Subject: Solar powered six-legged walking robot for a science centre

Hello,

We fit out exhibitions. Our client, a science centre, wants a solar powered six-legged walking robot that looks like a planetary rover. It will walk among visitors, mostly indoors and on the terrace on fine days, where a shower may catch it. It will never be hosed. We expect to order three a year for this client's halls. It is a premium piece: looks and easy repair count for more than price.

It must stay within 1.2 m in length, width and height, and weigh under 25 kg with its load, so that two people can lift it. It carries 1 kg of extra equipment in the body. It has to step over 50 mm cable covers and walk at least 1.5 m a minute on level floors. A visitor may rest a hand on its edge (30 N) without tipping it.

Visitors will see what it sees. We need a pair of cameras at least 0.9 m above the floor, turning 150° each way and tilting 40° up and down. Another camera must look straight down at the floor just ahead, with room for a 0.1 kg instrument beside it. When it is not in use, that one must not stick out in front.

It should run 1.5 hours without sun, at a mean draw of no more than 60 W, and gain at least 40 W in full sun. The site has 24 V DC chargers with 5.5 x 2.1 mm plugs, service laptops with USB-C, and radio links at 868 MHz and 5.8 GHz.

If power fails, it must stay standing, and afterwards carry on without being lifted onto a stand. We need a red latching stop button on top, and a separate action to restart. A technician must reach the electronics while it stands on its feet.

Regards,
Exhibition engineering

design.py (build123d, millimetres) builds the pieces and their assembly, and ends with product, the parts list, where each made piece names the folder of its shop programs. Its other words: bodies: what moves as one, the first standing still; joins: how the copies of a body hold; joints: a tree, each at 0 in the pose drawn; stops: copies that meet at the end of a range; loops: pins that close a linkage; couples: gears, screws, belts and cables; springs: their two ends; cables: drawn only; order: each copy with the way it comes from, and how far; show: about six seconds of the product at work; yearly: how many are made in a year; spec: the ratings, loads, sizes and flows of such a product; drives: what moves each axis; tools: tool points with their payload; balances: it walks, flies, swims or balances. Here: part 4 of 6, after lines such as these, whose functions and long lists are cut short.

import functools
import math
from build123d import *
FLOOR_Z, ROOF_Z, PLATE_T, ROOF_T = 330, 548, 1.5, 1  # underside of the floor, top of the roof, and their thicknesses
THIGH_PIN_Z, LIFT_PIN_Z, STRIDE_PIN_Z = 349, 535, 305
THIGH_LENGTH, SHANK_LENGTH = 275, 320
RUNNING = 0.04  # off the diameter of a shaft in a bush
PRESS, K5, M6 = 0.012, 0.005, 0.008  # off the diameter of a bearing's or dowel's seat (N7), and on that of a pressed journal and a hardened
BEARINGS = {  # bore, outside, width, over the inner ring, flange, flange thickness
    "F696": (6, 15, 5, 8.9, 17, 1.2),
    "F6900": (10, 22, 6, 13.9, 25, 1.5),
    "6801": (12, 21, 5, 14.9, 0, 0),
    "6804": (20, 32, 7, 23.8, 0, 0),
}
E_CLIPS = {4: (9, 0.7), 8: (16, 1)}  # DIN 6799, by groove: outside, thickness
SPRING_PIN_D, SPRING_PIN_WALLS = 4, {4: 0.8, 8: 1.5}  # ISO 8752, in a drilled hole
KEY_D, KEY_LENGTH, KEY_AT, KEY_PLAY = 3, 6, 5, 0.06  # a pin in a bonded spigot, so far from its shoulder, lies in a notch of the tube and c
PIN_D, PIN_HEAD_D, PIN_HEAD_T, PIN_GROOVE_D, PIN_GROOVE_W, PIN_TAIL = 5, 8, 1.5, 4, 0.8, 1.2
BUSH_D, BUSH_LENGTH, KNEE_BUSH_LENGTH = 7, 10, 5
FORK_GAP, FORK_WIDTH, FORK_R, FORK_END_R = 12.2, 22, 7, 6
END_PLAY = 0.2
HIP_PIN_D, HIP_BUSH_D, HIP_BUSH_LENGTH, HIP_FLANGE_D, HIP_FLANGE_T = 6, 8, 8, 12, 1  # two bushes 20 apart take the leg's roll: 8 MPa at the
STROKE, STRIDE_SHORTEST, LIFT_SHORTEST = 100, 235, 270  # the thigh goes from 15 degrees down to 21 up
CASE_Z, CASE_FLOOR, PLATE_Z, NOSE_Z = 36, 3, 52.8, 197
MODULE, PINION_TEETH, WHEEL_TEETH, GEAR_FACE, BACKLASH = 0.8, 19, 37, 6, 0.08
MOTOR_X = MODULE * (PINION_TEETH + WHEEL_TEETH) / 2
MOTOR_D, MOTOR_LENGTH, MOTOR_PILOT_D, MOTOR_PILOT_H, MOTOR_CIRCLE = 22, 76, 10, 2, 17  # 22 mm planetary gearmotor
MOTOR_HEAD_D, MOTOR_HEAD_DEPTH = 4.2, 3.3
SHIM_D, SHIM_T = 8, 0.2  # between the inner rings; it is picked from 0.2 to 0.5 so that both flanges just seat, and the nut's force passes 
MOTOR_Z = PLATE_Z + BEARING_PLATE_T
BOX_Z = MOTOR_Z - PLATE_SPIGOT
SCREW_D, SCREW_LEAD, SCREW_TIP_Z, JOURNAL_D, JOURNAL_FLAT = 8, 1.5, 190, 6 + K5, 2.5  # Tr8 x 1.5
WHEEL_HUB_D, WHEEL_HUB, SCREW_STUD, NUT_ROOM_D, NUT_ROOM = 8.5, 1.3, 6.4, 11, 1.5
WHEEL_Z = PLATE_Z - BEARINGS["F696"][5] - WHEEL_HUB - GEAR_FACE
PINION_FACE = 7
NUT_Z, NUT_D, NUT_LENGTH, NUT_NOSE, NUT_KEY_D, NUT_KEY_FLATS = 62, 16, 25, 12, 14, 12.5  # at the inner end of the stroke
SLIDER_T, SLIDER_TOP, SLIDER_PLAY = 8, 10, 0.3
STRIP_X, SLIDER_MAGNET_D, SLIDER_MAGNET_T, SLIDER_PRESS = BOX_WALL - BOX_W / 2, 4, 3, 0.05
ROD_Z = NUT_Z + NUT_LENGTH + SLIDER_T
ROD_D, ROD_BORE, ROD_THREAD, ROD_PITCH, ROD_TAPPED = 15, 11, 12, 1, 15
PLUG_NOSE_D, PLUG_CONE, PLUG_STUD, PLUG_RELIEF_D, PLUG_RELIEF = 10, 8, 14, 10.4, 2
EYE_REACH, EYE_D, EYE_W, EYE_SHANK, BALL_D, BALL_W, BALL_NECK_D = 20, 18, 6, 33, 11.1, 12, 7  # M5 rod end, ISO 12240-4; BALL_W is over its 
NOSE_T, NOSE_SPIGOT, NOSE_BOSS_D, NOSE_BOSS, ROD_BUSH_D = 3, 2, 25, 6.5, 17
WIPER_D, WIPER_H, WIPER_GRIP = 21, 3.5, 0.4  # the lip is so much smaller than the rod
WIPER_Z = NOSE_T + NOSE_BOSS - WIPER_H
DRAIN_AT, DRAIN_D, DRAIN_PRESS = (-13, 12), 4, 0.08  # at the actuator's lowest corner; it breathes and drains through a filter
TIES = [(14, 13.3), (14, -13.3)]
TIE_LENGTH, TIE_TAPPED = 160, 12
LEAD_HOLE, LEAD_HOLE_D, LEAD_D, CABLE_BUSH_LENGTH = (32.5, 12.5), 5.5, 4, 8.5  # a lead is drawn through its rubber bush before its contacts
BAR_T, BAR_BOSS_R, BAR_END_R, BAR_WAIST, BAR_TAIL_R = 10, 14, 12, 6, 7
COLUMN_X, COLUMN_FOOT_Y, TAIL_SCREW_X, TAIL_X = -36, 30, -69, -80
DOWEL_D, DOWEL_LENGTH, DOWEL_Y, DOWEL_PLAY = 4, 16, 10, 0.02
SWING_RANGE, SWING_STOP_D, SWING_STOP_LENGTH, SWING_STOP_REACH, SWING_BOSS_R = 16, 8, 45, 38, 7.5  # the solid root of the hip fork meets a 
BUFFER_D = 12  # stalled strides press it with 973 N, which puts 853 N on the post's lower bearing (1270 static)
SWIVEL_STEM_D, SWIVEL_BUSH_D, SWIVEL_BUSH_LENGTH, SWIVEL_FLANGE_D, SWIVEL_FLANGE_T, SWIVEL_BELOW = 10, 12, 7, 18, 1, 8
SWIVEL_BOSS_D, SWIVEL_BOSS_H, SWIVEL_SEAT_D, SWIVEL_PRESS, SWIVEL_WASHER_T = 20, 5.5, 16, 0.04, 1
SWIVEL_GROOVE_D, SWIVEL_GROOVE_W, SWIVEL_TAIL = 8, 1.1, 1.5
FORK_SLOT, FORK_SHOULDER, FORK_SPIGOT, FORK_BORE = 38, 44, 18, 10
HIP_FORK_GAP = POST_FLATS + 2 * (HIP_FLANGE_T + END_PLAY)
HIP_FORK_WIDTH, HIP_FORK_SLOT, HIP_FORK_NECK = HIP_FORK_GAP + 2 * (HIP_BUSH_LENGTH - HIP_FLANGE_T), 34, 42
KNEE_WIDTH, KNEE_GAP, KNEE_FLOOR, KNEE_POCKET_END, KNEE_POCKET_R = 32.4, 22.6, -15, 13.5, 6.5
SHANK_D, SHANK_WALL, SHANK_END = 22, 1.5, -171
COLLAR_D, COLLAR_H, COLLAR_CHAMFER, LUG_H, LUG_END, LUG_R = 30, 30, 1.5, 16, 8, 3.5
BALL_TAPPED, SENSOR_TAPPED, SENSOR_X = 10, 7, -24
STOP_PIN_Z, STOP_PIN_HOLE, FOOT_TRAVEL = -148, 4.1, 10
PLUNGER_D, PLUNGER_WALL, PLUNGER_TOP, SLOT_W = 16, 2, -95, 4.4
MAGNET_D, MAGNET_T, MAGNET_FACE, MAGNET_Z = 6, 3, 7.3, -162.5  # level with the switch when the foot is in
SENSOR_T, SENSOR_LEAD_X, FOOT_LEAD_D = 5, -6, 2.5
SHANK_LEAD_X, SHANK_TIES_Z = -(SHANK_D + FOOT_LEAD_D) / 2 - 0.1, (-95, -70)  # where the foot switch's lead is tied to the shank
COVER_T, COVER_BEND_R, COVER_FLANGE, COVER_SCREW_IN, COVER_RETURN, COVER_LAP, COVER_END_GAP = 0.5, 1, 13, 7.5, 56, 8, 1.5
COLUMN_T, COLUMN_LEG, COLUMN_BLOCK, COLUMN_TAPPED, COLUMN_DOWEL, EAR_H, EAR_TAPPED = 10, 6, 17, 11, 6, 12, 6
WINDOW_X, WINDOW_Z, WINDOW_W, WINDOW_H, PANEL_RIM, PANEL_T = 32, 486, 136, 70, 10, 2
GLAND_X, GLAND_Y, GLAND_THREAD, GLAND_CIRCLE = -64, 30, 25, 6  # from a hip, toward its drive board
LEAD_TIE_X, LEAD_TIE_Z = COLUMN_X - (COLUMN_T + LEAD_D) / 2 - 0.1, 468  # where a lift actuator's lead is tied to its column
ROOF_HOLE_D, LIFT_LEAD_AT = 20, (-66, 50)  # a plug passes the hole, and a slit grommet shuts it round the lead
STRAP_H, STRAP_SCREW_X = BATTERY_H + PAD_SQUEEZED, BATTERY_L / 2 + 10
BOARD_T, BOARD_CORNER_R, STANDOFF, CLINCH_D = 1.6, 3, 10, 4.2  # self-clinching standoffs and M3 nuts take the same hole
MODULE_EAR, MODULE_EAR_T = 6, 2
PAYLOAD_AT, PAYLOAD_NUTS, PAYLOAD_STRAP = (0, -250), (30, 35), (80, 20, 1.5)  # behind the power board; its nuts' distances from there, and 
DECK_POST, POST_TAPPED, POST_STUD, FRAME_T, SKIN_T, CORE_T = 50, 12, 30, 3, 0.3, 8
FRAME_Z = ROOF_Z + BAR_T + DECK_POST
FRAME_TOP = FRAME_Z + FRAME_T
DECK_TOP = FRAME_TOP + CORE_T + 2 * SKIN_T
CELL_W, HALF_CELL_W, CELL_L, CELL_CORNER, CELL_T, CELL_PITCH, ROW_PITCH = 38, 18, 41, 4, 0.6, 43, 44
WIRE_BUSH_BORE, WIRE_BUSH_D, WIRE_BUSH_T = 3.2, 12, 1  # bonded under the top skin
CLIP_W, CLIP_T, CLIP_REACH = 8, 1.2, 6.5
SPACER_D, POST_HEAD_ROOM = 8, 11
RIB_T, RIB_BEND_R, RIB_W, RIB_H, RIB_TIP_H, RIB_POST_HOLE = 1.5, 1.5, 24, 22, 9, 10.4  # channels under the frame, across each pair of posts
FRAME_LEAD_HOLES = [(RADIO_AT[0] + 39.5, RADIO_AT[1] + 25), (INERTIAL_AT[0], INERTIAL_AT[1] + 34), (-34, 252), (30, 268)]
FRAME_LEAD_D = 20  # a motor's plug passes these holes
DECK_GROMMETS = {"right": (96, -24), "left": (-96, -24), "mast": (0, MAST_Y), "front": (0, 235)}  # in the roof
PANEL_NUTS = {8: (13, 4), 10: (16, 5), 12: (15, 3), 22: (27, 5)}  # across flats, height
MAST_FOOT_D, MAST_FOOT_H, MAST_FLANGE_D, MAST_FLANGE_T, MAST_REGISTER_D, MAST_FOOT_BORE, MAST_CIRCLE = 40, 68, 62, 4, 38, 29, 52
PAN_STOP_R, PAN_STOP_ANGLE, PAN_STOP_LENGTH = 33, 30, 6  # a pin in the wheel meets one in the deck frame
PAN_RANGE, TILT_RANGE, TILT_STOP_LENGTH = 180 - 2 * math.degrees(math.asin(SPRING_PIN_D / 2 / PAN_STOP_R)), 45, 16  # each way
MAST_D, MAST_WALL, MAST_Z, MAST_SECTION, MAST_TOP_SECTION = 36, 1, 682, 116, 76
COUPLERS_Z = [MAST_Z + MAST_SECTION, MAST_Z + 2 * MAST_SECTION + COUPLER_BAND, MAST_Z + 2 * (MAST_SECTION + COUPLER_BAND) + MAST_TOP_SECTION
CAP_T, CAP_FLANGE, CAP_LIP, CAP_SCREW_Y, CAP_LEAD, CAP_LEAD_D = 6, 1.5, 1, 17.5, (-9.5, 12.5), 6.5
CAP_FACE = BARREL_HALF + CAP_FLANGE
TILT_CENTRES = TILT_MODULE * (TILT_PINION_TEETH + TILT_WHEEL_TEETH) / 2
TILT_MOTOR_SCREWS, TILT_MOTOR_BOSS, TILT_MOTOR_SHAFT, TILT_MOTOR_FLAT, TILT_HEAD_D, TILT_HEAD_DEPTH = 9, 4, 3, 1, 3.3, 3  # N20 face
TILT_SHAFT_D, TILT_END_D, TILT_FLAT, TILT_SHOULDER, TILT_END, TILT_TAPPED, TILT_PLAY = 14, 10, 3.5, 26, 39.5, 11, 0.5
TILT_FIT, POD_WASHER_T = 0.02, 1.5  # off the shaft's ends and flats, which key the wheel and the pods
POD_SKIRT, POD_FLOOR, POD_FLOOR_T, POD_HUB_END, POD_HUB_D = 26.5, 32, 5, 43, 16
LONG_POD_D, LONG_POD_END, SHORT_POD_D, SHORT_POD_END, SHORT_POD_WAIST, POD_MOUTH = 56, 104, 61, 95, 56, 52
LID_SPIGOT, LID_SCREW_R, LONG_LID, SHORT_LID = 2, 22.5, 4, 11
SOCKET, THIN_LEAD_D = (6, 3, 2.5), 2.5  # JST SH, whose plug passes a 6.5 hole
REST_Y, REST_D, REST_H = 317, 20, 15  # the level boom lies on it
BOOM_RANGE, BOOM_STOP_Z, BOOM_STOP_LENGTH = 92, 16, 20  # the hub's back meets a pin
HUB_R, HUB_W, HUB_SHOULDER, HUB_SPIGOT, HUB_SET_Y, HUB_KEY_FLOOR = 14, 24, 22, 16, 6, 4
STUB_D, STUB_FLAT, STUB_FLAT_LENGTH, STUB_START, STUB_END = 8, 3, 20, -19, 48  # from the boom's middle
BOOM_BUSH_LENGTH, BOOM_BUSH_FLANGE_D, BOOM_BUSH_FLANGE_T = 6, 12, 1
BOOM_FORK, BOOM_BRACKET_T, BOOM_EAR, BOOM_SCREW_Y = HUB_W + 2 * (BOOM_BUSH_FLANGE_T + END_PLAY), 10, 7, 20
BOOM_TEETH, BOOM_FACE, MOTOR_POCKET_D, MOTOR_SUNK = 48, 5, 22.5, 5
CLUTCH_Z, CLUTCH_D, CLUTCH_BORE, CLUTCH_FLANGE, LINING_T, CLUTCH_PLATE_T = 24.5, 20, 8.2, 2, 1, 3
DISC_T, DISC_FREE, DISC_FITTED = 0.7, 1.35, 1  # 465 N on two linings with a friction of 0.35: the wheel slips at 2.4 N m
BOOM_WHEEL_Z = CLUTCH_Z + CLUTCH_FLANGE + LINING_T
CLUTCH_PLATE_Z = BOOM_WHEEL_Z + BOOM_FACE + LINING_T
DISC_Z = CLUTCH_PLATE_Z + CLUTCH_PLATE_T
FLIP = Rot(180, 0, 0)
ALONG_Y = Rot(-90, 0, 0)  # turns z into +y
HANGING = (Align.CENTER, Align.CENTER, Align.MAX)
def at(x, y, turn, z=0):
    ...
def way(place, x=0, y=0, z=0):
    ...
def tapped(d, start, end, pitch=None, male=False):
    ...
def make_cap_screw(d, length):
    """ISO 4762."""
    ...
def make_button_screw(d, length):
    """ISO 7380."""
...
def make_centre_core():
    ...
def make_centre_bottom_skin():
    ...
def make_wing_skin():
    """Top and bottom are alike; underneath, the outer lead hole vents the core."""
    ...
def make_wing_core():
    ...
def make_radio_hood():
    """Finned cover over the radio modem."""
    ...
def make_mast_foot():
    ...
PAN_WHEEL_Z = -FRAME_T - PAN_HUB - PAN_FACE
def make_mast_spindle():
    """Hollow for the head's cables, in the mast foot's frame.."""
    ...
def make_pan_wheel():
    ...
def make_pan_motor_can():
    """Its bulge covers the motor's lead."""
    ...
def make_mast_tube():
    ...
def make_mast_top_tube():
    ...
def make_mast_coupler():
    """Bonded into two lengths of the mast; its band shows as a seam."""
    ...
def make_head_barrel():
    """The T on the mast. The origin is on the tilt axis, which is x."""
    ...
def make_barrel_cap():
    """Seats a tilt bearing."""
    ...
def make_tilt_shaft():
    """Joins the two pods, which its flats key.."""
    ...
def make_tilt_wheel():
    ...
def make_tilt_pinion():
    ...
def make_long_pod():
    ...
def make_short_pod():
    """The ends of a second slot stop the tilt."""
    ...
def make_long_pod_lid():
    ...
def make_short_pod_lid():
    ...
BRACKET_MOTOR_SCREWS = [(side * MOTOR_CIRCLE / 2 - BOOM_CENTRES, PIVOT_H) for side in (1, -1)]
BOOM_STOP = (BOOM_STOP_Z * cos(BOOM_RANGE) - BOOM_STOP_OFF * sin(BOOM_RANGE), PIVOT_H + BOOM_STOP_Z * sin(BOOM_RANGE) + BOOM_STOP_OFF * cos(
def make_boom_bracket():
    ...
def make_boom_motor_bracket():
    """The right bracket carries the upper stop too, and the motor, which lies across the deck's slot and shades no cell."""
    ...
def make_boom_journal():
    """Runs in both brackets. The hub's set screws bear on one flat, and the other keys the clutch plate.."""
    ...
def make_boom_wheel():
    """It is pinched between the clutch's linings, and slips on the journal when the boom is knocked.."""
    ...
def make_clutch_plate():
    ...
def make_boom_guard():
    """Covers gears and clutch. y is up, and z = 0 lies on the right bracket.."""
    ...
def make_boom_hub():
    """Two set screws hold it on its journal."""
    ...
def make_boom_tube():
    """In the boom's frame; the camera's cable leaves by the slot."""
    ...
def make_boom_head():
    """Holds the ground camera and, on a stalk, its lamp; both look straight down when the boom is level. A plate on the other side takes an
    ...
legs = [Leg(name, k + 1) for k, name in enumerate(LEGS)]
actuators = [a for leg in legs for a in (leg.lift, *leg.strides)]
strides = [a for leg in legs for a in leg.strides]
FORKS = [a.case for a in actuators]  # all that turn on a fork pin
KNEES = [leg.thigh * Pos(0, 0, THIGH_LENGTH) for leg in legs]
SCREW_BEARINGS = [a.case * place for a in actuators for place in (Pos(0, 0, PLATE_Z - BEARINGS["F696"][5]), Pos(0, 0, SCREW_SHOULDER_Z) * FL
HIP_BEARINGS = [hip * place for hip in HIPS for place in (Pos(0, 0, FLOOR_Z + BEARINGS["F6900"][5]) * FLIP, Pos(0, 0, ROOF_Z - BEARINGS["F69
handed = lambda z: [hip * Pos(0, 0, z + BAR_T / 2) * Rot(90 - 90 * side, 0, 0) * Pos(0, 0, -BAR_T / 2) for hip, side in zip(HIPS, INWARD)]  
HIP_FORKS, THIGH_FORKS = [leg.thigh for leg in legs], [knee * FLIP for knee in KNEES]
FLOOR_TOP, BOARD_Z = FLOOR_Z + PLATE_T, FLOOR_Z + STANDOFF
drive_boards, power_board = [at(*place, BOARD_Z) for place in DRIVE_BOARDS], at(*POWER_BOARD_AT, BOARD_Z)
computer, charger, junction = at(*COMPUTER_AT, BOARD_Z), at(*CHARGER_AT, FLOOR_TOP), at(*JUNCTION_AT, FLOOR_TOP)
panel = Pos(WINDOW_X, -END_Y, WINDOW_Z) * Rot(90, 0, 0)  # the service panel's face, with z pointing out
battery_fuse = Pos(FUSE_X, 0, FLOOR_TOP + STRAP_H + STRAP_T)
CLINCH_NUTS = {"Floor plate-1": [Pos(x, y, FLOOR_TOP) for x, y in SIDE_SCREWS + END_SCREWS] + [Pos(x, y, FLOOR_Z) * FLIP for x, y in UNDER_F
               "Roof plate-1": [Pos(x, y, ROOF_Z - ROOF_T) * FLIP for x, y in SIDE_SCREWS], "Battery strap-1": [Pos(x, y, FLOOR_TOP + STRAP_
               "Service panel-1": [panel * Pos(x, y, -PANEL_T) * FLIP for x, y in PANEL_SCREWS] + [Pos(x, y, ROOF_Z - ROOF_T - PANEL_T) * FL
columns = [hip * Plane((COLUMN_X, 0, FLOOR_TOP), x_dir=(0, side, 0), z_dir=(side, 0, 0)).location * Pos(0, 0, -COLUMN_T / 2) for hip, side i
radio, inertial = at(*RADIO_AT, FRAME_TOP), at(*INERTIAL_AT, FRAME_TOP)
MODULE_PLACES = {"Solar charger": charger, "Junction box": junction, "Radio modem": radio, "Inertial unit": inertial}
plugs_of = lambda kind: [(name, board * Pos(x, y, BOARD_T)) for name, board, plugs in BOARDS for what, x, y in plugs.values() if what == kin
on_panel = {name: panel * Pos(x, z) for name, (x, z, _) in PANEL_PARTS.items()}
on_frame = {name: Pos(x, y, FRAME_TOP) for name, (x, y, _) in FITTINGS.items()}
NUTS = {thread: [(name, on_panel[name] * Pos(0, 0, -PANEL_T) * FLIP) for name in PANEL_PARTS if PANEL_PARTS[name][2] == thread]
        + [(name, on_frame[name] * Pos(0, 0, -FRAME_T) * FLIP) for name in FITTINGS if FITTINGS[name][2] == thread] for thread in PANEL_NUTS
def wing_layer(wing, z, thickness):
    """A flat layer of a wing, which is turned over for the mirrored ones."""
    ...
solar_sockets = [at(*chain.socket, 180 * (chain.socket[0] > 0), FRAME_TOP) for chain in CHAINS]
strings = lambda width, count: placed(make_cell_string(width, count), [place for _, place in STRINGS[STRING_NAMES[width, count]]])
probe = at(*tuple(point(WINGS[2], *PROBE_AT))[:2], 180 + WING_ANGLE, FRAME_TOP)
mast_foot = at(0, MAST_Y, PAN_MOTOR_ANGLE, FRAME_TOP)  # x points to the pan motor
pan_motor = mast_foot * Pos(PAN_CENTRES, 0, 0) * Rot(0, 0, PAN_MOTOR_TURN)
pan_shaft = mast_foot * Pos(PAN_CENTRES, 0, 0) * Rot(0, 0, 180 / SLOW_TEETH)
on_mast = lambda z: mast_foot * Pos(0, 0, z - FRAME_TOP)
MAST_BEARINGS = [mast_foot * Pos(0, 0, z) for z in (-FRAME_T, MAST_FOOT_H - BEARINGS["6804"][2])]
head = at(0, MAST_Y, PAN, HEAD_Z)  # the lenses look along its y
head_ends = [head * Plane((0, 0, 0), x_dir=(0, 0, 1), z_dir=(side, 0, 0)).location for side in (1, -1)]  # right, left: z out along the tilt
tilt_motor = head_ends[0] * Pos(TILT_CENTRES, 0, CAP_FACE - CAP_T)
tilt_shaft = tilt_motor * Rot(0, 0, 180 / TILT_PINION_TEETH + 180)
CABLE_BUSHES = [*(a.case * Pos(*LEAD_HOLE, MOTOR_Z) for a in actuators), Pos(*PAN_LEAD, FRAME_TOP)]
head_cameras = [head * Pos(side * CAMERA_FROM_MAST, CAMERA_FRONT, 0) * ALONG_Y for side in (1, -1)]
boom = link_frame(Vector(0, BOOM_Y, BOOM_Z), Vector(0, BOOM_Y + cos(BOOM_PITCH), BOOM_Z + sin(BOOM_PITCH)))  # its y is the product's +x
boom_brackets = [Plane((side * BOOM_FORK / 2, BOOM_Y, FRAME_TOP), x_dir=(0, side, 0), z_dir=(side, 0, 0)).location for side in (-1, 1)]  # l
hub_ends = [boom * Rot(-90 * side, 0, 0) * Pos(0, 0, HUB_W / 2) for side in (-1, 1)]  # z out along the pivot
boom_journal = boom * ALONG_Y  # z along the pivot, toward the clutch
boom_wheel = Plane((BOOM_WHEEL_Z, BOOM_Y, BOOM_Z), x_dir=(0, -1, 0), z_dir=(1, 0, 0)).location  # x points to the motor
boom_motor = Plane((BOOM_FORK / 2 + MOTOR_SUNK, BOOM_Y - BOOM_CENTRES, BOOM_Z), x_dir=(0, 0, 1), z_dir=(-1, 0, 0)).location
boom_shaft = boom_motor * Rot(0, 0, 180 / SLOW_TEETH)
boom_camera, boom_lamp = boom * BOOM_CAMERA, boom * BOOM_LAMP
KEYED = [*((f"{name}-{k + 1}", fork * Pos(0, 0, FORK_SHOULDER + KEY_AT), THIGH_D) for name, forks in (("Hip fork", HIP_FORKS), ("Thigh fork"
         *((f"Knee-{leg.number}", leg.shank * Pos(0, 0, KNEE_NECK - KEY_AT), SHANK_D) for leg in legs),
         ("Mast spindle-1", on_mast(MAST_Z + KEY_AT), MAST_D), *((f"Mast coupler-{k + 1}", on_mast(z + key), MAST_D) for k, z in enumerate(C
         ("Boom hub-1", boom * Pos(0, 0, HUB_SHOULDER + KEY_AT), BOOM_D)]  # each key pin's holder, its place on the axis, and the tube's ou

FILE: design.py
def clip_place(fork, grip):
    """An E-clip in the groove of a pin whose head is on the fork's +y side."""
    return fork * ALONG_Y * Pos(0, 0, -grip / 2 - END_PLAY - (PIN_GROOVE_W + E_CLIPS[PIN_GROOVE_D][1]) / 2)


def placed(piece, places):
    return [place * piece for place in places]


if __name__ == "__main__":
    assembly = Compound(children=[
        Pos(0, 0, FLOOR_Z) * make_floor_plate(),  # Floor plate-1
        Pos(0, 0, ROOF_Z - ROOF_T) * make_roof_plate(),  # Roof plate-1

        *placed(make_grommet(ROOF_HOLE_D, ROOF_T, LEAD_D), [Pos(x, y, ROOF_Z - ROOF_T) for x, y in LEAD_GROMMETS]),  # Lead grommet
        *placed(make_deck_grommet(), [Pos(x, y, ROOF_Z - ROOF_T) for x, y in DECK_GROMMETS.values()]),  # Deck grommet
        *placed(make_clinch_nut(3), [place for places in CLINCH_NUTS.values() for place in places]),  # Clinch nut
        *placed(make_side_cover(), SIDE_COVERS),  # Side cover
        END_COVERS[0] * make_rear_cover(),  # Rear cover-1
        END_COVERS[1] * make_front_cover(),  # Front cover-1
        *placed(make_button_screw(3, 5), [Pos(x, y, FLOOR_Z - COVER_T) * FLIP for x, y in SIDE_SCREWS + END_SCREWS] + [Pos(x, y, ROOF_Z + COVER_T) for x, y in SIDE_SCREWS]),  # Cover screw
        *placed(make_button_screw(3, 5), [cover * Pos(x, -COVER_T, z) * Rot(90, 0, 0) for cover in END_COVERS for x, z in HATCH_SCREWS]),  # Hatch screw
        panel * Pos(0, 0, -PANEL_T) * make_service_panel(),  # Service panel-1
        *placed(make_button_screw(3, 5), [panel * Pos(x, y, COVER_T) for x, y in PANEL_SCREWS]),  # Panel screw
        *placed(make_button_screw(3, 5), [Pos(x, y, ROOF_Z) for x, y in PANEL_HANGERS]),  # Hanger screw
        on_panel["Master switch"] * make_master_switch(),  # Master switch-1
        on_panel["Data socket"] * make_data_socket(),  # Data socket-1
        on_panel["Power lamp"] * make_power_lamp(),  # Power lamp-1
        on_panel["Charging socket"] * make_charging_socket(),  # Charging socket-1
        on_panel["Fuse holder"] * make_fuse_holder(),  # Fuse holder-1
        on_panel["Reset button"] * make_reset_button(),  # Reset button-1
        *placed(make_nut(8, *PANEL_NUTS[8]), [place for _, place in NUTS[8]]),  # Panel nut M8
        *placed(make_nut(10, *PANEL_NUTS[10]), [place for _, place in NUTS[10]]),  # Panel nut M10
        *placed(make_nut(12, *PANEL_NUTS[12]), [place for _, place in NUTS[12]]),  # Panel nut M12
        *placed(make_nut(22, *PANEL_NUTS[22]), [place for _, place in NUTS[22]]),  # Panel nut M22
        *placed(make_gland(), [gland * Pos(0, 0, FLOOR_TOP) for gland in GLANDS]),  # Floor gland
        *placed(make_nut(GLAND_THREAD, 32, 6), [gland * Pos(0, 0, FLOOR_Z) * FLIP for gland in GLANDS]),  # Gland nut
        *placed(make_cable_tie(), [hip * Pos(COLUMN_X, -side * COLUMN_LEG / 2, LEAD_TIE_Z) * Rot(90 - 90 * side, 0, 0) for hip, side in zip(HIPS, INWARD)]),  # Cable tie
        Pos(0, 0, FLOOR_TOP) * make_battery(),  # Battery-1
        Pos(0, 0, FLOOR_TOP) * make_battery_strap(),  # Battery strap-1
        Pos(0, 0, FLOOR_TOP + STRAP_H) * make_battery_pad(),  # Battery pad-1
        battery_fuse * make_battery_fuse(),  # Battery fuse-1
        Pos(*PAYLOAD_AT, FLOOR_Z + PLATE_T / 2) * make_payload_strap(),  # Payload strap-1
        *placed(make_button_screw(3, 5), [Pos(x, y, FLOOR_Z) * FLIP for x, y in STRAP_SCREWS]),  # Strap screw
        *placed(make_bush(3, CLINCH_D, STANDOFF), [Pos(x, y, FLOOR_Z) for x, y in BOARD_STANDOFFS]),  # Board standoff
        *placed(make_bush(2.5, CLINCH_D, STANDOFF), [Pos(x, y, FLOOR_Z) for x, y in COMPUTER_STANDOFFS]),  # Computer standoff
        *placed(make_drive_board(), drive_boards[:-1]),  # Drive board
        drive_boards[-1] * make_mast_board(),  # Mast board-1
        power_board * make_power_board(),  # Power board-1
        *placed(make_button_screw(3, 10), [Pos(x, y, BOARD_Z + BOARD_T) for x, y in BOARD_STANDOFFS]),  # Board screw
        *placed(make_plug("Six-way plug"), [place for _, place in plugs_of("Six-way plug")]),  # Six-way plug
        *placed(make_plug("Three-way plug"), [place for _, place in plugs_of("Three-way plug")]),  # Three-way plug
        *placed(make_plug("Bus plug"), [place for _, place in plugs_of("Bus plug")]),  # Bus plug
        *placed(make_plug("Ten-way plug"), [place for _, place in plugs_of("Ten-way plug")]),  # Ten-way plug
        *placed(make_plug("Battery plug"), [place for _, place in plugs_of("Battery plug")]),  # Battery plug
        computer * make_computer(),  # Computer-1
        *placed(make_cap_screw(2.5, 6), [Pos(x, y, BOARD_Z + BOARD_T) for x, y in COMPUTER_STANDOFFS]),  # Computer screw
        charger * make_module("Solar charger"),  # Solar charger-1
        junction * make_junction_box(),  # Junction box-1
        radio * make_module("Radio modem"),  # Radio modem-1
        inertial * make_module("Inertial unit"),  # Inertial unit-1
        *placed(make_button_screw(3, 5), [place * Pos(x, y, MODULE_EAR_T) for name, place in MODULE_PLACES.items() for x, y in module_holes(name)]),  # Module screw
        *placed(make_set_screw(5, POST_STUD), [Pos(x, y, ROOF_Z + (BAR_T - ROOF_T + POST_STUD) / 2) for x, y in COLUMNS]),  # Post stud
        *placed(make_deck_post(), [Pos(x, y, ROOF_Z + BAR_T) for x, y in COLUMNS]),  # Deck post
        Pos(0, 0, FRAME_Z) * make_deck_frame(),  # Deck frame-1
        *placed(make_button_screw(5, 10), [Pos(x, y, FRAME_TOP) for x, y in COLUMNS]),  # Frame screw
        *placed(make_end_rib(), [Pos(0, y, FRAME_Z) for _, y in RIBS[:2]]),  # End rib
        Pos(0, 0, FRAME_Z) * make_waist_rib(),  # Waist rib-1
        *placed(make_button_screw(3, 4), [Pos(x, y, FRAME_Z - RIB_T) * FLIP for x, y in RIB_SCREWS]),  # Rib screw
        *placed(make_cable_clip(), [Pos(0, 0, FRAME_Z) * clip for clip in CLIPS]),  # Cable clip
        *placed(make_button_screw(3, 4), [Pos(x, y, FRAME_Z - CLIP_T) * FLIP for x, y in CLIP_SCREWS]),  # Clip screw
        *placed(make_grommet(FRAME_LEAD_D, FRAME_T, FRAME_LEAD_D - 8), [Pos(x, y, FRAME_Z) for x, y in FRAME_LEAD_HOLES]),  # Frame grommet
        Pos(0, 0, FRAME_TOP) * make_centre_bottom_skin(),  # Centre bottom skin-1
        Pos(0, 0, FRAME_TOP + SKIN_T) * make_centre_core(),  # Centre core-1
        Pos(0, 0, DECK_TOP - SKIN_T) * make_centre_top_skin(),  # Centre top skin-1
        *placed(make_wing_skin(), [wing_layer(wing, z, SKIN_T) for wing in WINGS for z in (FRAME_TOP, DECK_TOP - SKIN_T)]),  # Wing skin
        *placed(make_wing_core(), [wing_layer(wing, FRAME_TOP + SKIN_T, CORE_T) for wing in WINGS]),  # Wing core
        *placed(make_bush(3.2, SPACER_D, CORE_T), [Pos(x, y, FRAME_TOP + SKIN_T) for x, y in DECK_SCREWS]),  # Deck spacer
        *placed(make_bush(WIRE_BUSH_BORE, WIRE_BUSH_D, WIRE_BUSH_T), [Pos(x, y, DECK_TOP - SKIN_T - WIRE_BUSH_T) for chain in CHAINS for x, y in chain.holes]),  # Wire bush
        *placed(make_solar_socket(), solar_sockets),  # Solar socket
        *placed(make_button_screw(3, 12), [Pos(x, y, DECK_TOP) for x, y in DECK_SCREWS]),  # Deck screw
        *strings(CELL_W, 2),  # Short string
        *strings(CELL_W, 4),  # Rear string
        *strings(CELL_W, 6),  # Front string
        *strings(CELL_W, 9),  # Wing string
        *strings(CELL_W, 11),  # Side string
        *strings(CELL_W, 17),  # Long string
        *strings(HALF_CELL_W, 2),  # Half-cell string
        probe * make_air_probe(),  # Air probe-1
        radio * make_radio_hood(),  # Radio hood-1
        *placed(make_button_screw(3, 5), [place * Pos(x, y, MODULE_EAR_T) for place, lugs in ((radio, HOOD_LUGS), (at(*PAN_MOTOR_AT, FRAME_TOP), PAN_CAN_LUGS)) for x, y in lugs]),  # Hood screw
        on_frame["Stop button"] * make_stop_button(),  # Stop button-1
        on_frame["Whip aerial"] * make_whip_aerial(),  # Whip aerial-1
        on_frame["Dish aerial"] * Rot(0, 0, -25) * make_dish_aerial(),  # Dish aerial-1
        on_frame["Gas sensor"] * make_gas_sensor(),  # Gas sensor-1
        on_frame["Dust sensor"] * make_dust_sensor(),  # Dust sensor-1
        on_frame["Sun sensor"] * make_sun_sensor(),  # Sun sensor-1
        mast_foot * make_mast_foot(),  # Mast foot-1
        *placed(make_button_screw(3, 8), [Pos(x, y, FRAME_TOP + MAST_FLANGE_T) for x, y in MAST_SCREW_PLACES]),  # Mast screw
        *placed(make_outer_ring("6804"), MAST_BEARINGS),  # Mast bearing outer ring
        *placed(make_inner_ring("6804"), MAST_BEARINGS),  # Mast bearing inner ring
        mast_foot * make_mast_spindle(),  # Mast spindle-1
        mast_foot * Pos(0, 0, PAN_WHEEL_Z) * make_pan_wheel(),  # Pan wheel-1
        mast_foot * Pos(0, 0, PAN_WHEEL_Z - END_PLAY / 2 - 1.25) * make_circlip(),  # Spindle circlip-1
        *placed(make_spring_pin(PAN_STOP_LENGTH), [Pos(*FRAME_STOP, FRAME_TOP) * FLIP, mast_foot * Rot(0, 0, PAN_STOP_ANGLE) * Pos(PAN_STOP_R, 0, PAN_WHEEL_Z + 1)]),  # Pan stop
        *placed(make_gearmotor(), [pan_motor, boom_motor]),  # Slow motor
        *placed(make_gearmotor_shaft(), [pan_shaft, boom_shaft]),  # Slow motor shaft
        *placed(make_slow_pinion(), [pan_shaft * Pos(0, 0, PAN_WHEEL_Z - 1.5), boom_shaft * Pos(0, 0, boom_motor.position.X - BOOM_WHEEL_Z - (BOOM_FACE + PINION_FACE) / 2)]),  # Slow pinion
        *placed(make_cap_screw(2, 6), [pan_motor * Pos(0, side * MOTOR_CIRCLE / 2, -FRAME_T) * FLIP for side in (1, -1)]),  # Pan motor screw
        at(*PAN_MOTOR_AT, FRAME_TOP) * make_pan_motor_can(),  # Pan motor can-1
        *placed(make_mast_tube(), [on_mast(z - MAST_SECTION) for z in COUPLERS_Z[:2]]),  # Mast tube
        on_mast(COUPLERS_Z[2] - MAST_TOP_SECTION) * make_mast_top_tube(),  # Mast top tube-1
        *placed(make_mast_coupler(), [on_mast(z) for z in COUPLERS_Z]),  # Mast coupler
        head * make_head_barrel(),  # Head barrel-1
        *placed(make_barrel_cap(), [end * Pos(0, 0, CAP_FACE) for end in head_ends]),  # Barrel cap
        *placed(make_cable_bush(CAP_LEAD_D, THIN_LEAD_D + 0.2), [end * Pos(CAP_LEAD[0], side * CAP_LEAD[1], CAP_FACE - CAP_T) * FLIP for end, side in zip(head_ends, (1, -1))]),  # Cap bush
        *placed(make_tapping_screw(), [end * Pos(0, side * CAP_SCREW_Y, CAP_FACE) for end in head_ends for side in (1, -1)]),  # Cap screw
        *placed(make_outer_ring("6801"), [end * Pos(0, 0, CAP_FACE - CAP_T) for end in head_ends]),  # Tilt bearing outer ring
        *placed(make_inner_ring("6801"), [end * Pos(0, 0, CAP_FACE - CAP_T) for end in head_ends]),  # Tilt bearing inner ring
        tilt_motor * make_tilt_motor(),  # Tilt motor-1
        tilt_shaft * make_tilt_motor_shaft(),  # Tilt motor shaft-1
        *placed(make_cap_screw(1.6, 5), [tilt_motor * Pos(0, side * TILT_MOTOR_SCREWS / 2, CAP_T - TILT_HEAD_DEPTH) for side in (1, -1)]),  # Tilt motor screw
        tilt_shaft * Pos(0, 0, TILT_SHOULDER + CAP_T - CAP_FACE) * make_tilt_pinion(),  # Tilt pinion-1
        head_ends[1] * Pos(TILT_CENTRES, 0, CAP_FACE - CAP_T) * make_spring_pin(TILT_STOP_LENGTH),  # Tilt stop-1
        head_ends[0] * make_tilt_shaft(),  # Tilt shaft-1
        head_ends[0] * Pos(0, 0, TILT_SHOULDER) * make_tilt_wheel(),  # Tilt wheel-1
        head_ends[0] * make_long_pod(),  # Long pod-1
        head_ends[1] * make_short_pod(),  # Short pod-1
        *placed(make_bush(4.3, POD_HUB_D, POD_WASHER_T), [end * Pos(0, 0, POD_HUB_END) for end in head_ends]),  # Pod washer
        *placed(make_button_screw(4, 12), [end * Pos(0, 0, POD_HUB_END + POD_WASHER_T) for end in head_ends]),  # Pod screw
        head_ends[0] * Pos(0, 0, LONG_POD_END) * make_long_pod_lid(),  # Long pod lid-1
        head_ends[1] * Pos(0, 0, SHORT_POD_END) * make_short_pod_lid(),  # Short pod lid-1
        *placed(make_tapping_screw(), [end * Pos(side * LID_SCREW_R, 0, z + 1) for end, z in zip(head_ends, (LONG_POD_END, SHORT_POD_END)) for side in (1, -1)]),  # Lid screw
        *placed(make_camera(), [*head_cameras, boom_camera]),  # Camera
        boom_brackets[0] * make_boom_bracket(),  # Boom bracket-1
        boom_brackets[1] * make_boom_motor_bracket(),  # Boom motor bracket-1
        boom_brackets[1] * Pos(*BOOM_STOP, BOOM_BRACKET_T - BOOM_STOP_LENGTH) * make_spring_pin(BOOM_STOP_LENGTH),  # Boom stop-1
        *placed(make_button_screw(3, 10), [Pos(x, y, FRAME_TOP + BOOM_EAR) for x, y in BOOM_SCREWS]),  # Boom screw
        *placed(make_cap_screw(2, 8), [boom_brackets[1] * Pos(x, y, BOOM_BRACKET_T) for x, y in BRACKET_MOTOR_SCREWS]),  # Boom motor screw
        *placed(make_bush(STUB_D, MOTOR_PILOT_D, BOOM_BUSH_LENGTH, BOOM_BUSH_FLANGE_D, BOOM_BUSH_FLANGE_T), [end * Pos(0, 0, END_PLAY) for end in hub_ends]),  # Boom bush
        Pos(0, REST_Y, FRAME_TOP) * FLIP * make_rubber_foot(REST_D, REST_H),  # Boom rest-1
        boom * make_boom_hub(),  # Boom hub-1
        boom_journal * make_boom_journal(),  # Boom journal-1
        *placed(make_bush(CLUTCH_BORE, CLUTCH_D, LINING_T), [boom_journal * Pos(0, 0, z - LINING_T) for z in (BOOM_WHEEL_Z, CLUTCH_PLATE_Z)]),  # Clutch lining
        boom_wheel * make_boom_wheel(),  # Boom wheel-1
        boom_journal * Pos(0, 0, CLUTCH_PLATE_Z) * make_clutch_plate(),  # Clutch plate-1
        boom_journal * Pos(0, 0, DISC_Z) * make_disc_spring(),  # Clutch spring-1
        boom_journal * Pos(0, 0, DISC_Z + DISC_FITTED) * make_lock_nut(STUB_D),  # Clutch nut-1
        boom_brackets[1] * Pos(0, 0, BOOM_BRACKET_T) * make_boom_guard(),  # Boom guard-1
        *placed(make_button_screw(3, 5), [Pos(x, y, FRAME_TOP + MODULE_EAR_T) for x, y in GUARD_SCREWS]),  # Guard screw
        *placed(make_set_screw(3, 10), [boom * Pos(STUB_FLAT + 10, side * HUB_SET_Y, 0) * Rot(0, 90, 0) for side in (-1, 1)]),  # Hub set screw
        boom * make_boom_tube(),  # Boom tube-1
        boom * make_boom_head(),  # Boom head-1
        boom_lamp * make_boom_lamp(),  # Boom lamp-1
        *placed(make_hip_bar(), handed(FLOOR_Z - BAR_T)),  # Hip bar
        *placed(make_hip_bracket(), handed(ROOF_Z)),  # Hip bracket
        *placed(make_dowel(DOWEL_D, DOWEL_LENGTH), [Pos(x, y, FLOOR_Z - BAR_T) for x, y in DOWELS]),  # Bar dowel
        *placed(make_dowel(DOWEL_D, DOWEL_LENGTH), [Pos(x, y, ROOF_Z + BAR_T) * FLIP for x, y in DOWELS]),  # Bracket dowel
        *placed(make_spring_pin(SWING_STOP_LENGTH, SWING_STOP_D), [hip * Pos(x, y, FLOOR_Z - BAR_T) for hip in HIPS for x, y in SWING_STOPS]),  # Swing stop
        *placed(make_bush(SWING_STOP_D - 0.4, BUFFER_D, SWING_STOP_LENGTH - BAR_T), [hip * Pos(x, y, FLOOR_Z) for hip in HIPS for x, y in SWING_STOPS]),  # Swing buffer
        *placed(make_column(), columns),  # Column
        *placed(make_cap_screw(5, 20), [Pos(x, y, FLOOR_Z - BAR_T) * FLIP for x, y in COLUMN_SCREWS]),  # Column screw
        *placed(make_button_screw(5, 10), [Pos(x, y, FLOOR_TOP) for x, y in TAILS]),  # Hip screw
        *placed(make_clinch_nut(5), [Pos(x, y, ROOF_Z - ROOF_T) * FLIP for x, y in TAILS]),  # Bracket nut
        *placed(make_button_screw(5, 16), [Pos(x, y, ROOF_Z + BAR_T) for x, y in TAILS]),  # Bracket screw
        *placed(make_outer_ring("F6900"), HIP_BEARINGS),  # Hip bearing outer ring
        *placed(make_inner_ring("F6900"), HIP_BEARINGS),  # Hip bearing inner ring
        *placed(make_hip_post(), [leg.post for leg in legs]),  # Hip post
        *placed(make_swivel(), [a.swivel for a in strides]),  # Swivel
        *placed(make_swivel_boss(), [a.swivel * Pos(0, 0, FLOOR_Z - BAR_T - STRIDE_PIN_Z) for a in strides]),  # Swivel boss
        *placed(make_bush(SWIVEL_STEM_D, SWIVEL_BUSH_D, SWIVEL_BUSH_LENGTH, SWIVEL_FLANGE_D, SWIVEL_FLANGE_T), [a.swivel * place for a in strides for place in (Pos(0, 0, SWIVEL_SHOULDER), Pos(0, 0, SWIVEL_WASHER_Z) * FLIP)]),  # Swivel bush
        *placed(make_bush(SWIVEL_STEM_D + 0.1, SWIVEL_FLANGE_D, SWIVEL_WASHER_T), [a.swivel * Pos(0, 0, SWIVEL_CLIP_Z - SWIVEL_WASHER_T) for a in strides]),  # Swivel washer
        *placed(make_e_clip(SWIVEL_GROOVE_D), [a.swivel * Pos(0, 0, SWIVEL_CLIP_Z) * Rot(0, 0, 180) for a in strides]),  # Swivel clip
        *placed(make_bush(PIN_D, BUSH_D, BUSH_LENGTH), [fork * ALONG_Y * Pos(0, 0, -BUSH_LENGTH / 2) for fork in FORKS]),  # Pivot bush
        *placed(make_fork_pin(), [fork * ALONG_Y * Pos(0, 0, FORK_WIDTH / 2) for fork in FORKS]),  # Fork pin
        *placed(make_e_clip(PIN_GROOVE_D), [clip_place(fork, FORK_WIDTH) for fork in FORKS]),  # Fork clip
        *placed(make_hip_fork(), HIP_FORKS),  # Hip fork

        *placed(make_bush(HIP_PIN_D + RUNNING, HIP_BUSH_D, HIP_BUSH_LENGTH, HIP_FLANGE_D, HIP_FLANGE_T), [fork * Rot(-90 * side, 0, 0) * Pos(0, 0, HIP_FORK_GAP / 2 - HIP_FLANGE_T) for fork in HIP_FORKS for side in (1, -1)]),  # Hip bush
        *placed(make_dowel(HIP_PIN_D + M6, HIP_FORK_WIDTH), [leg.post * ALONG_Y * Pos(0, 0, -HIP_FORK_WIDTH / 2) for leg in legs]),  # Hip pin
        *placed(make_thigh_fork(), THIGH_FORKS),  # Thigh fork
        *placed(make_cable_bush(FORK_BORE, FOOT_LEAD_D), [fork * Pos(0, 0, slot) * FLIP for forks in zip(HIP_FORKS, THIGH_FORKS) for fork, slot in zip(forks, (HIP_FORK_SLOT, FORK_SLOT))]),  # Thigh bush
        *placed(make_dowel(KEY_D, KEY_LENGTH), [place * Pos(0.2 - d / 2, 0, 0) * Rot(0, 90, 0) for _, place, d in KEYED]),  # Key pin
        *placed(make_thigh_tube(), [leg.thigh * Pos(0, 0, FORK_SHOULDER) for leg in legs]),  # Thigh tube
        *placed(make_knee_pin(), [knee * ALONG_Y * Pos(0, 0, KNEE_WIDTH / 2) for knee in KNEES]),  # Knee pin
        *placed(make_e_clip(PIN_GROOVE_D), [clip_place(knee, KNEE_WIDTH) for knee in KNEES]),  # Knee clip
        *placed(make_knee(), [leg.shank for leg in legs]),  # Knee
        *placed(make_bush(PIN_D, BUSH_D, KNEE_BUSH_LENGTH), [leg.shank * Rot(side * 90, 0, 0) * Pos(0, 0, KNEE_WIDTH / 2 - KNEE_BUSH_LENGTH) for leg in legs for side in (1, -1)]),  # Knee bush
        *placed(make_shank_tube(), [leg.shank * Pos(0, 0, SHANK_END) for leg in legs]),  # Shank tube
        *placed(make_collar(), [leg.shank * Pos(0, 0, SHANK_END) for leg in legs]),  # Collar
        *placed(make_guide_sleeve(), [leg.shank * Pos(0, 0, SHANK_END) for leg in legs]),  # Guide sleeve
        *placed(make_spring_pin(COLLAR_D), [leg.shank * Pos(0, -COLLAR_D / 2, STOP_PIN_Z) * ALONG_Y for leg in legs]),  # Stop pin
        *placed(make_foot_spring(), [leg.shank * Pos(0, 0, PLUNGER_TOP) for leg in legs]),  # Foot spring
        *placed(make_plunger(), [leg.shank for leg in legs]),  # Plunger
        *placed(make_pin(MAGNET_D, MAGNET_T), [leg.shank * Pos(-MAGNET_FACE, 0, MAGNET_Z) * Rot(0, 90, 0) for leg in legs]),  # Foot magnet
        *placed(make_foot(), [leg.shank * Pos(0, 0, -SHANK_LENGTH) for leg in legs]),  # Foot
        *placed(make_foot_switch(), [leg.shank * Pos(SENSOR_X, 0, SHANK_END + LUG_H) for leg in legs]),  # Foot switch
        *placed(make_button_screw(3, 10), [leg.shank * Pos(SENSOR_X, 0, SHANK_END + LUG_H + SENSOR_T) for leg in legs]),  # Foot switch screw
        *placed(make_shank_tie(), [leg.shank * Pos(0, 0, z) for leg in legs for z in SHANK_TIES_Z]),  # Shank tie
        *placed(make_button_screw(5, 20), [a.ball * Pos(0, 0, BALL_W / 2) for a in strides]),  # Rod end bolt
        *placed(make_gear_case(), [a.case for a in actuators]),  # Gear case
        *placed(make_bearing_plate(), [a.case * Pos(0, 0, PLATE_Z) for a in actuators]),  # Bearing plate
        *placed(make_cable_bush(LEAD_HOLE_D, LEAD_D), CABLE_BUSHES),  # Cable bush
        *placed(make_actuator_tube(), [a.case * Pos(0, 0, BOX_Z) for a in actuators]),  # Actuator tube
        *placed(make_position_strip(), [a.case for a in actuators]),  # Position strip
        *placed(make_nose(), [a.case * Pos(0, 0, NOSE_Z) for a in actuators]),  # Nose
        *placed(make_bush(ROD_D + 0.04, ROD_BUSH_D, NOSE_SPIGOT + WIPER_Z), [a.case * Pos(0, 0, NOSE_Z - NOSE_SPIGOT) for a in actuators]),  # Rod bush
        *placed(make_rod_wiper(), [a.case * Pos(0, 0, NOSE_Z + WIPER_Z) for a in actuators]),  # Rod wiper
        *placed(make_pin(DRAIN_D + DRAIN_PRESS, NOSE_SPIGOT + NOSE_T), [a.case * Pos(*DRAIN_AT, NOSE_Z - NOSE_SPIGOT) for a in actuators]),  # Drain filter
        *placed(make_pin(3, TIE_LENGTH, HANGING), [a.case * Pos(x, y, NOSE_Z + NOSE_T + 4) for a in actuators for x, y in TIES]),  # Tie rod
        *placed(make_nut(3, 5.5, 2.4), [a.case * Pos(x, y, NOSE_Z + NOSE_T) for a in actuators for x, y in TIES]),  # Tie nut
        *placed(make_gearmotor(), [a.motor for a in actuators]),  # Leg motor
        *placed(make_gearmotor_shaft(), [a.shaft for a in actuators]),  # Leg motor shaft
        *placed(make_cap_screw(2, 8), [a.case * Pos(MOTOR_X, side * MOTOR_CIRCLE / 2, PLATE_Z + MOTOR_HEAD_DEPTH) * FLIP for a in actuators for side in (1, -1)]),  # Motor screw
        *placed(make_pinion(), [a.shaft * Pos(0, 0, WHEEL_Z - 0.5 - MOTOR_Z) for a in actuators]),  # Pinion
        *placed(make_screw_wheel(), [a.case * Pos(0, 0, WHEEL_Z) for a in actuators]),  # Screw wheel
        *placed(make_lock_nut(5), [a.case * Pos(0, 0, WHEEL_Z) * FLIP for a in actuators]),  # Wheel nut
        *placed(make_outer_ring("F696"), SCREW_BEARINGS),  # Screw bearing outer ring
        *placed(make_inner_ring("F696"), SCREW_BEARINGS),  # Screw bearing inner ring
        *placed(make_bush(BEARINGS["F696"][0] + 0.1, SHIM_D, SHIM_T), [a.case * Pos(0, 0, (PLATE_Z + MOTOR_Z - SHIM_T) / 2) for a in actuators]),  # Bearing shim
        *placed(make_lead_screw(), [a.case for a in actuators]),  # Lead screw
        *placed(make_lead_nut(), [a.rod * Pos(0, 0, NUT_Z) for a in actuators]),  # Lead nut
        *placed(make_slider(), [a.rod * Pos(0, 0, ROD_Z - SLIDER_T) for a in actuators]),  # Slider
        *placed(make_pin(SLIDER_MAGNET_D, SLIDER_MAGNET_T), [a.rod * Pos(0, 0, ROD_Z - SLIDER_T) * SLIDER_MAGNET_AT * FLIP for a in actuators]),  # Slider magnet
        *placed(make_lift_rod(), [leg.lift.rod * Pos(0, 0, ROD_Z) for leg in legs]),  # Lift rod
        *placed(make_stride_rod(), [a.rod * Pos(0, 0, ROD_Z) for a in strides]),  # Stride rod
        *placed(make_rod_plug(), [a.rod * Pos(0, 0, a.shortest - EYE_REACH - PLUG_CONE) for a in actuators]),  # Rod plug
        *placed(make_nut(5, 8, 2.5), [a.rod * Pos(0, 0, a.shortest - EYE_REACH) for a in actuators]),  # Jam nut
        *placed(make_rod_end(), [a.rod * Pos(0, 0, a.shortest) for a in actuators]),  # Rod end
        *placed(make_rod_end_ball(), [a.ball for a in actuators]),  # Rod end ball
    ])

# ================================================================ Product

ALUMINIUM, STRONG, SHEET, ACETAL, HARDENED = "aluminium 6061-T6", "aluminium 7075-T6", "aluminium 5052-H32", "acetal (POM)", "stainless steel 420"
GOLD, DARK, BRIGHT, WHITE = "#c8922a anodised aluminium", "#1c1a20 anodised aluminium", "aluminium", "white paint"
BRONZE, HARD_GREY = "#6a4420 anodised aluminium", "#58564e anodised aluminium"
UP, DOWN = [0, 0, 1], [0, 0, -1]
pieces, bodies, joins, joints, loops, couples, stops, springs, drives, order, cables = {}, {"body": []}, [], [], [], [], [], [], [], [], []


def made(name, material, finish, **more):
    pieces[name] = {"folder": name.lower().replace(" ", "_"), "material": material, "finish": finish, **more}


def bought(what, *names, **more):
    pieces.update({name: {"bought": what, **more} for name in names})


def copies(piece, number, each=1):
    """The copies of a piece in the unit of that number, where every unit has so many."""
    return [f"{piece}-{(number - 1) * each + k + 1}" for k in range(each)]


def numbered(number, *names):
    return [f"{name}-{number}" for name in names]


def key_pins(holder):
    return [f"Key pin-{k + 1}" for k, (name, _, _) in enumerate(KEYED) if name == holder]


def put(names, coming_from=None, travel=30):
    names = [names] if isinstance(names, str) else names
    return {"put": names, **({"from": list(coming_from), "travel": travel} if coming_from else {})}


def with_keys(holder):
    """The steps that fit a spigot with its key pins."""
    place = next(place for name, place, _ in KEYED if name == holder)
    joins.extend([pin, holder, "press"] for pin in key_pins(holder))
    return [put(holder), put(key_pins(holder), way(place, x=-1), 12)]


def joint(name, kind, on, moves, place, axis, **more):
    joints.append({"name": name, "type": kind, "on": on, "moves": moves, "at": list(place.position), "axis": list(way(place, *axis)), **more})


X, Y, Z = (1, 0, 0), (0, 1, 0), (0, 0, 1)

# ---- Pieces of the legs
ROD_THREADS = lambda length: [tapped(ROD_THREAD, (0, 0, z), (0, 0, z + ROD_TAPPED), ROD_PITCH) for z in (0, length - ROD_TAPPED)]
MOTOR_THREADS = [tapped(2, (0, side * MOTOR_CIRCLE / 2, 0), (0, side * MOTOR_CIRCLE / 2, 6)) for side in (1, -1)]
made("Hip bar", ALUMINIUM, DARK)
made("Hip bracket", ALUMINIUM, DARK)
made("Hip post", STRONG, GOLD)
made("Swivel", STRONG, HARD_GREY)
made("Swivel boss", ALUMINIUM, DARK)
made("Fork pin", HARDENED, "stainless steel")
made("Knee pin", HARDENED, "stainless steel")
made("Hip fork", STRONG, BRONZE)
made("Thigh fork", STRONG, BRONZE)
made("Thigh tube", ALUMINIUM, BRONZE)
made("Knee", ALUMINIUM, DARK)
made("Shank tube", ALUMINIUM, BRONZE)
made("Collar", ALUMINIUM, DARK)
made("Guide sleeve", ACETAL, "black plastic")
made("Plunger", ALUMINIUM, BRONZE)
made("Foot spring", "spring steel", "steel")
made("Gear case", ALUMINIUM, BRONZE, threads=[tapped(3, (x, y, PLATE_Z), (x, y, PLATE_Z - TIE_TAPPED)) for x, y in TIES])
made("Bearing plate", ALUMINIUM, BRONZE)
made("Actuator tube", "aluminium 6063-T6", GOLD)
made("Nose", ALUMINIUM, BRONZE)
made("Pinion", "alloy steel 42CrMo4", "steel")
made("Screw wheel", STRONG, HARD_GREY)
made("Slider", ACETAL, "white plastic")
made("Lift rod", ALUMINIUM, BRIGHT, threads=ROD_THREADS(rod_length(LIFT_SHORTEST)))
made("Stride rod", ALUMINIUM, BRIGHT, threads=ROD_THREADS(rod_length(STRIDE_SHORTEST)))
made("Rod plug", ALUMINIUM, BRIGHT, threads=[tapped(ROD_THREAD, (0, 0, -PLUG_STUD), (0, 0, -PLUG_RELIEF), ROD_PITCH, male=True)])
bought("DC gear motor 22 mm, 12 V 25 W, 5.3:1, 0.12 N m at 1900 rpm, with encoder", "Leg motor", material="steel", finish="steel", grams=112, threads=MOTOR_THREADS)
bought(pieces["Leg motor"]["bought"], "Leg motor shaft", material="steel", finish="steel", grams=3)
bought("lead screw Tr8x1.5 with thrust collar, machined end and polymer nut, packed with PTFE grease", "Lead screw", material="stainless steel 304", finish="stainless steel", grams=46, threads=[tapped(5, (0, 0, WHEEL_Z - SCREW_STUD), (0, 0, WHEEL_Z + 1.5), male=True)])
bought(pieces["Lead screw"]["bought"], "Lead nut", material=ACETAL, finish="#d8c890 plastic", grams=7, threads=[tapped(ROD_THREAD, (0, 0, NUT_LENGTH + SLIDER_T), (0, 0, NUT_LENGTH + SLIDER_T + NUT_NOSE), ROD_PITCH, male=True)])
bought("rod end M5 male with two 2 mm cone spacers", "Rod end", material="steel", finish="blackened steel", grams=10, threads=[tapped(5, (0, 0, -EYE_SHANK), (0, 0, -12), male=True)])
bought(pieces["Rod end"]["bought"], "Rod end ball", material="steel", finish="steel", grams=4)
bought("flanged ball bearing F696-2RS", "Screw bearing outer ring", "Screw bearing inner ring", material="steel", finish="steel")
bought("flanged ball bearing F6900-2RS", "Hip bearing outer ring", "Hip bearing inner ring", material="steel", finish="steel")
bought(f"polymer sleeve bush {ROD_D}x{ROD_BUSH_D}x{NOSE_SPIGOT + WIPER_Z:g}", "Rod bush", material=ACETAL, finish="dark grey plastic")
bought(f"rod wiper {ROD_D}x{WIPER_D}x{WIPER_H}, NBR, press-in", "Rod wiper", material="rubber NBR", finish="black rubber")
bought(f"sintered polyethylene filter plug for a {DRAIN_D} mm hole, {NOSE_SPIGOT + NOSE_T} long, hydrophilic", "Drain filter", material="HDPE", finish="white plastic")
bought(f"magnetic foil potentiometer 10 k, {STROKE} mm travel, sealed, self-adhesive", "Position strip", material="PET", finish="black plastic", grams=3)
bought(f"MAGNET {SLIDER_MAGNET_D}x{SLIDER_MAGNET_T}", "Slider magnet")
bought(f"polymer flanged bush {HIP_PIN_D}x{HIP_BUSH_D}x{HIP_BUSH_LENGTH}, flange {HIP_FLANGE_D}", "Hip bush", material=ACETAL, finish="dark grey plastic")
bought(f"hardened dowel pin ISO 8734 {HIP_PIN_D}x{HIP_FORK_WIDTH:g}", "Hip pin", material=HARDENED, finish="stainless steel")
bought(f"rubber buffer sleeve {SWING_STOP_D}x{BUFFER_D}x{SWING_STOP_LENGTH - BAR_T}, 90 Shore A", "Swing buffer", material="rubber NBR", finish="black rubber")
for name, length in (("Pivot bush", BUSH_LENGTH), ("Knee bush", KNEE_BUSH_LENGTH)):
    bought(f"steel-backed PTFE bush {PIN_D}x{BUSH_D}x{length}", name, material="steel", finish="steel")
bought(f"polymer flanged bush {SWIVEL_STEM_D}x{SWIVEL_BUSH_D}x{SWIVEL_BUSH_LENGTH}", "Swivel bush", material=ACETAL, finish="dark grey plastic")
bought(f"shim washer {SWIVEL_STEM_D}x{SWIVEL_FLANGE_D}x{SWIVEL_WASHER_T}", "Swivel washer", material="stainless steel 304", finish="stainless steel")
bought(f"shim washer 6x{SHIM_D}x{SHIM_T}", "Bearing shim", material="steel", finish="steel")
bought(f"rubber sealing bush for a {LEAD_D} mm lead in a {LEAD_HOLE_D} mm hole", "Cable bush", material="rubber EPDM", finish="black rubber")
bought(f"slit rubber strain relief bush for a {FOOT_LEAD_D} mm lead in a {FORK_BORE} mm hole", "Thigh bush", material="rubber EPDM", finish="black rubber")
bought("rubber ferrule for 16 mm tube", "Foot", material="rubber", finish="black rubber")
bought("Hall switch 12 V, screw mount, potted, with a moulded-in lead", "Foot switch", material="ABS", finish="black plastic", grams=3)
bought("MAGNET 6x3", "Foot magnet")
bought(f"spring pin ISO 8752 {SPRING_PIN_D}x{COLLAR_D}", "Stop pin", material="spring steel", finish="blackened steel")
bought(f"spring pin ISO 8752 {SWING_STOP_D}x{SWING_STOP_LENGTH}", "Swing stop", material="spring steel", finish="blackened steel")
bought(f"ISO2338 {DOWEL_D}x{DOWEL_LENGTH}", "Bar dowel", "Bracket dowel")
bought(f"ISO2338 {KEY_D}x{KEY_LENGTH}", "Key pin")
bought("DIN6799 4", "Fork clip", "Knee clip")
bought("DIN6799 8", "Swivel clip")
bought(f"ROD M3x{TIE_LENGTH}", "Tie rod")  # run into the gear case with a stud chuck
bought("ISO4032 M3, thread lock", "Tie nut")
bought("ISO4035 M5", "Jam nut")
bought("ISO7040 M5", "Wheel nut")
bought("ISO4762 M2x8, thread lock", "Motor screw")
bought("ISO4762 M5x20, thread lock", "Column screw")
bought("ISO7380 M5x10, thread lock", "Hip screw")
bought("ISO7380 M5x16, thread lock", "Bracket screw")
bought("CLINCH M5", "Bracket nut")
bought("ISO7380 M5x20, thread lock", "Rod end bolt")
bought("ISO7380 M3x10", "Foot switch screw")

# 0.12 N m x 37/19 x 0.95 on a lead of 1.5, at a thread friction of 0.2 (24%), gives 223 N; greased, it gives more. The peak is at 3.6 A.
ACTUATOR_FORCE, ACTUATOR_PEAK, ACTUATOR_SPEED = 220, 290, 23


def add_actuator(a, on, pulls, push_rod):
    """Bodies, joints, drive and bench assembly of one actuator."""
    n, name = a.number, a.name
    out, back = way(a.case, z=1), way(a.case, z=-1)
    outer, inner = copies("Screw bearing outer ring", n, 2), copies("Screw bearing inner ring", n, 2)
    bodies[f"{name} case"] = [*numbered(n, "Gear case", "Bearing plate", "Actuator tube", "Position strip", "Nose", "Rod bush", "Rod wiper", "Drain filter", "Cable bush", "Leg motor", "Fork pin", "Fork clip"), *outer,
                              *copies("Tie rod", n, 2), *copies("Tie nut", n, 2), *copies("Motor screw", n, 2)]
    bodies[f"{name} rod"] = [push_rod, *numbered(n, "Lead nut", "Slider", "Slider magnet", "Rod plug", "Jam nut", "Rod end")]
    bodies[f"{name} screw"] = [*numbered(n, "Lead screw", "Screw wheel", "Wheel nut", "Bearing shim"), *inner]
    bodies[f"{name} motor"] = numbered(n, "Leg motor shaft", "Pinion")
    bodies[on].append(f"Pivot bush-{n}")
    bodies[pulls].append(f"Rod end ball-{n}")
    joins.extend([*([*numbered(n, part, "Nose"), "press"] for part in ("Rod bush", "Rod wiper", "Drain filter")), [*numbered(n, "Cable bush", "Bearing plate"), "press"], [*numbered(n, "Pinion", "Leg motor shaft"), "glue"],
                  [*numbered(n, "Position strip", "Actuator tube"), "glue"], [*numbered(n, "Slider magnet", "Slider"), "press"],
                  *([ring, f"Bearing plate-{n}", "press"] for ring in outer), *([ring, f"Lead screw-{n}", "press"] for ring in inner)])
    joint(f"{name} pivot", "hinge", on, f"{name} case", a.case, Y)
    joint(name, "slide", f"{name} case", f"{name} rod", a.rod, Z, range=[-a.out, STROKE - a.out])
    joint(f"{name} screw", "hinge", f"{name} case", f"{name} screw", a.case * Pos(0, 0, PLATE_Z), Z)
    joint(f"{name} motor", "hinge", f"{name} case", f"{name} motor", a.motor, Z)
    loops.append({"type": "ball", "between": [f"{name} rod", pulls], "at": list(a.ball.position), "axis": list(way(a.ball, z=1))})
    couples.append({"follows": f"{name} screw", "drive": name, "ratio": -360 / SCREW_LEAD, "between": numbered(n, "Lead screw", "Lead nut"), "unit": True})
    couples.append({"follows": f"{name} motor", "drive": f"{name} screw", "ratio": -WHEEL_TEETH / PINION_TEETH, "between": numbered(n, "Pinion", "Screw wheel")})
    stops.append({"joint": name, "at": -a.out, "between": [f"Lead nut-{n}", outer[1]]})
    stops.append({"joint": name, "at": STROKE - a.out, "between": numbered(n, "Slider", "Nose")})
    drives.append({"joint": name, "by": numbered(n, "Leg motor", "Leg motor shaft"), "rated": ACTUATOR_FORCE, "peak": ACTUATOR_PEAK, "speed": ACTUATOR_SPEED})
    order.append({"group": f"{name} nose", "steps": [put(f"Nose-{n}"), put(f"Rod bush-{n}", out), put(numbered(n, "Rod wiper", "Drain filter"), out)]})
    order.append({"group": f"{name} slider", "steps": [put(f"Slider-{n}"), put(f"Slider magnet-{n}", way(a.case, x=-1), 10)]})
    order.append({"group": f"{name} tube", "steps": [put(f"Actuator tube-{n}"), put(f"Position strip-{n}", out, 130)]})
    order.append({"group": f"{name} push rod", "steps": [put(push_rod), put(f"Rod plug-{n}", out)]})
    # The gears are greased before the case goes on; the strip's lead is plugged to the motor's lug while the tube is half on.
    return [put(f"Bearing plate-{n}"), put([outer[1], inner[1]], out), put(numbered(n, "Lead screw", "Lead nut"), out), put(f"Bearing shim-{n}", back), put([outer[0], inner[0]], back),
            put(f"Cable bush-{n}", out), put(numbered(n, "Leg motor", "Leg motor shaft"), out), put(copies("Motor screw", n, 2), back),
            put(f"Screw wheel-{n}", back), put(f"Wheel nut-{n}", back), put(f"Pinion-{n}", back), put(f"Gear case-{n}", back),
            put(copies("Tie rod", n, 2), out, 100), put(f"@{name} slider", out, 130), put(f"@{name} push rod", out, 110), put(f"@{name} tube", out, 330),
            put(f"@{name} nose", out, 190), put(copies("Tie nut", n, 2), out), put(f"Jam nut-{n}", out), put(numbered(n, "Rod end", "Rod end ball"), out)]


def pin_steps(pin, clip, fork, grip=FORK_WIDTH):
    return [put(pin, way(fork, y=1), grip + 6), put(clip, way(fork, x=-1), 12)]
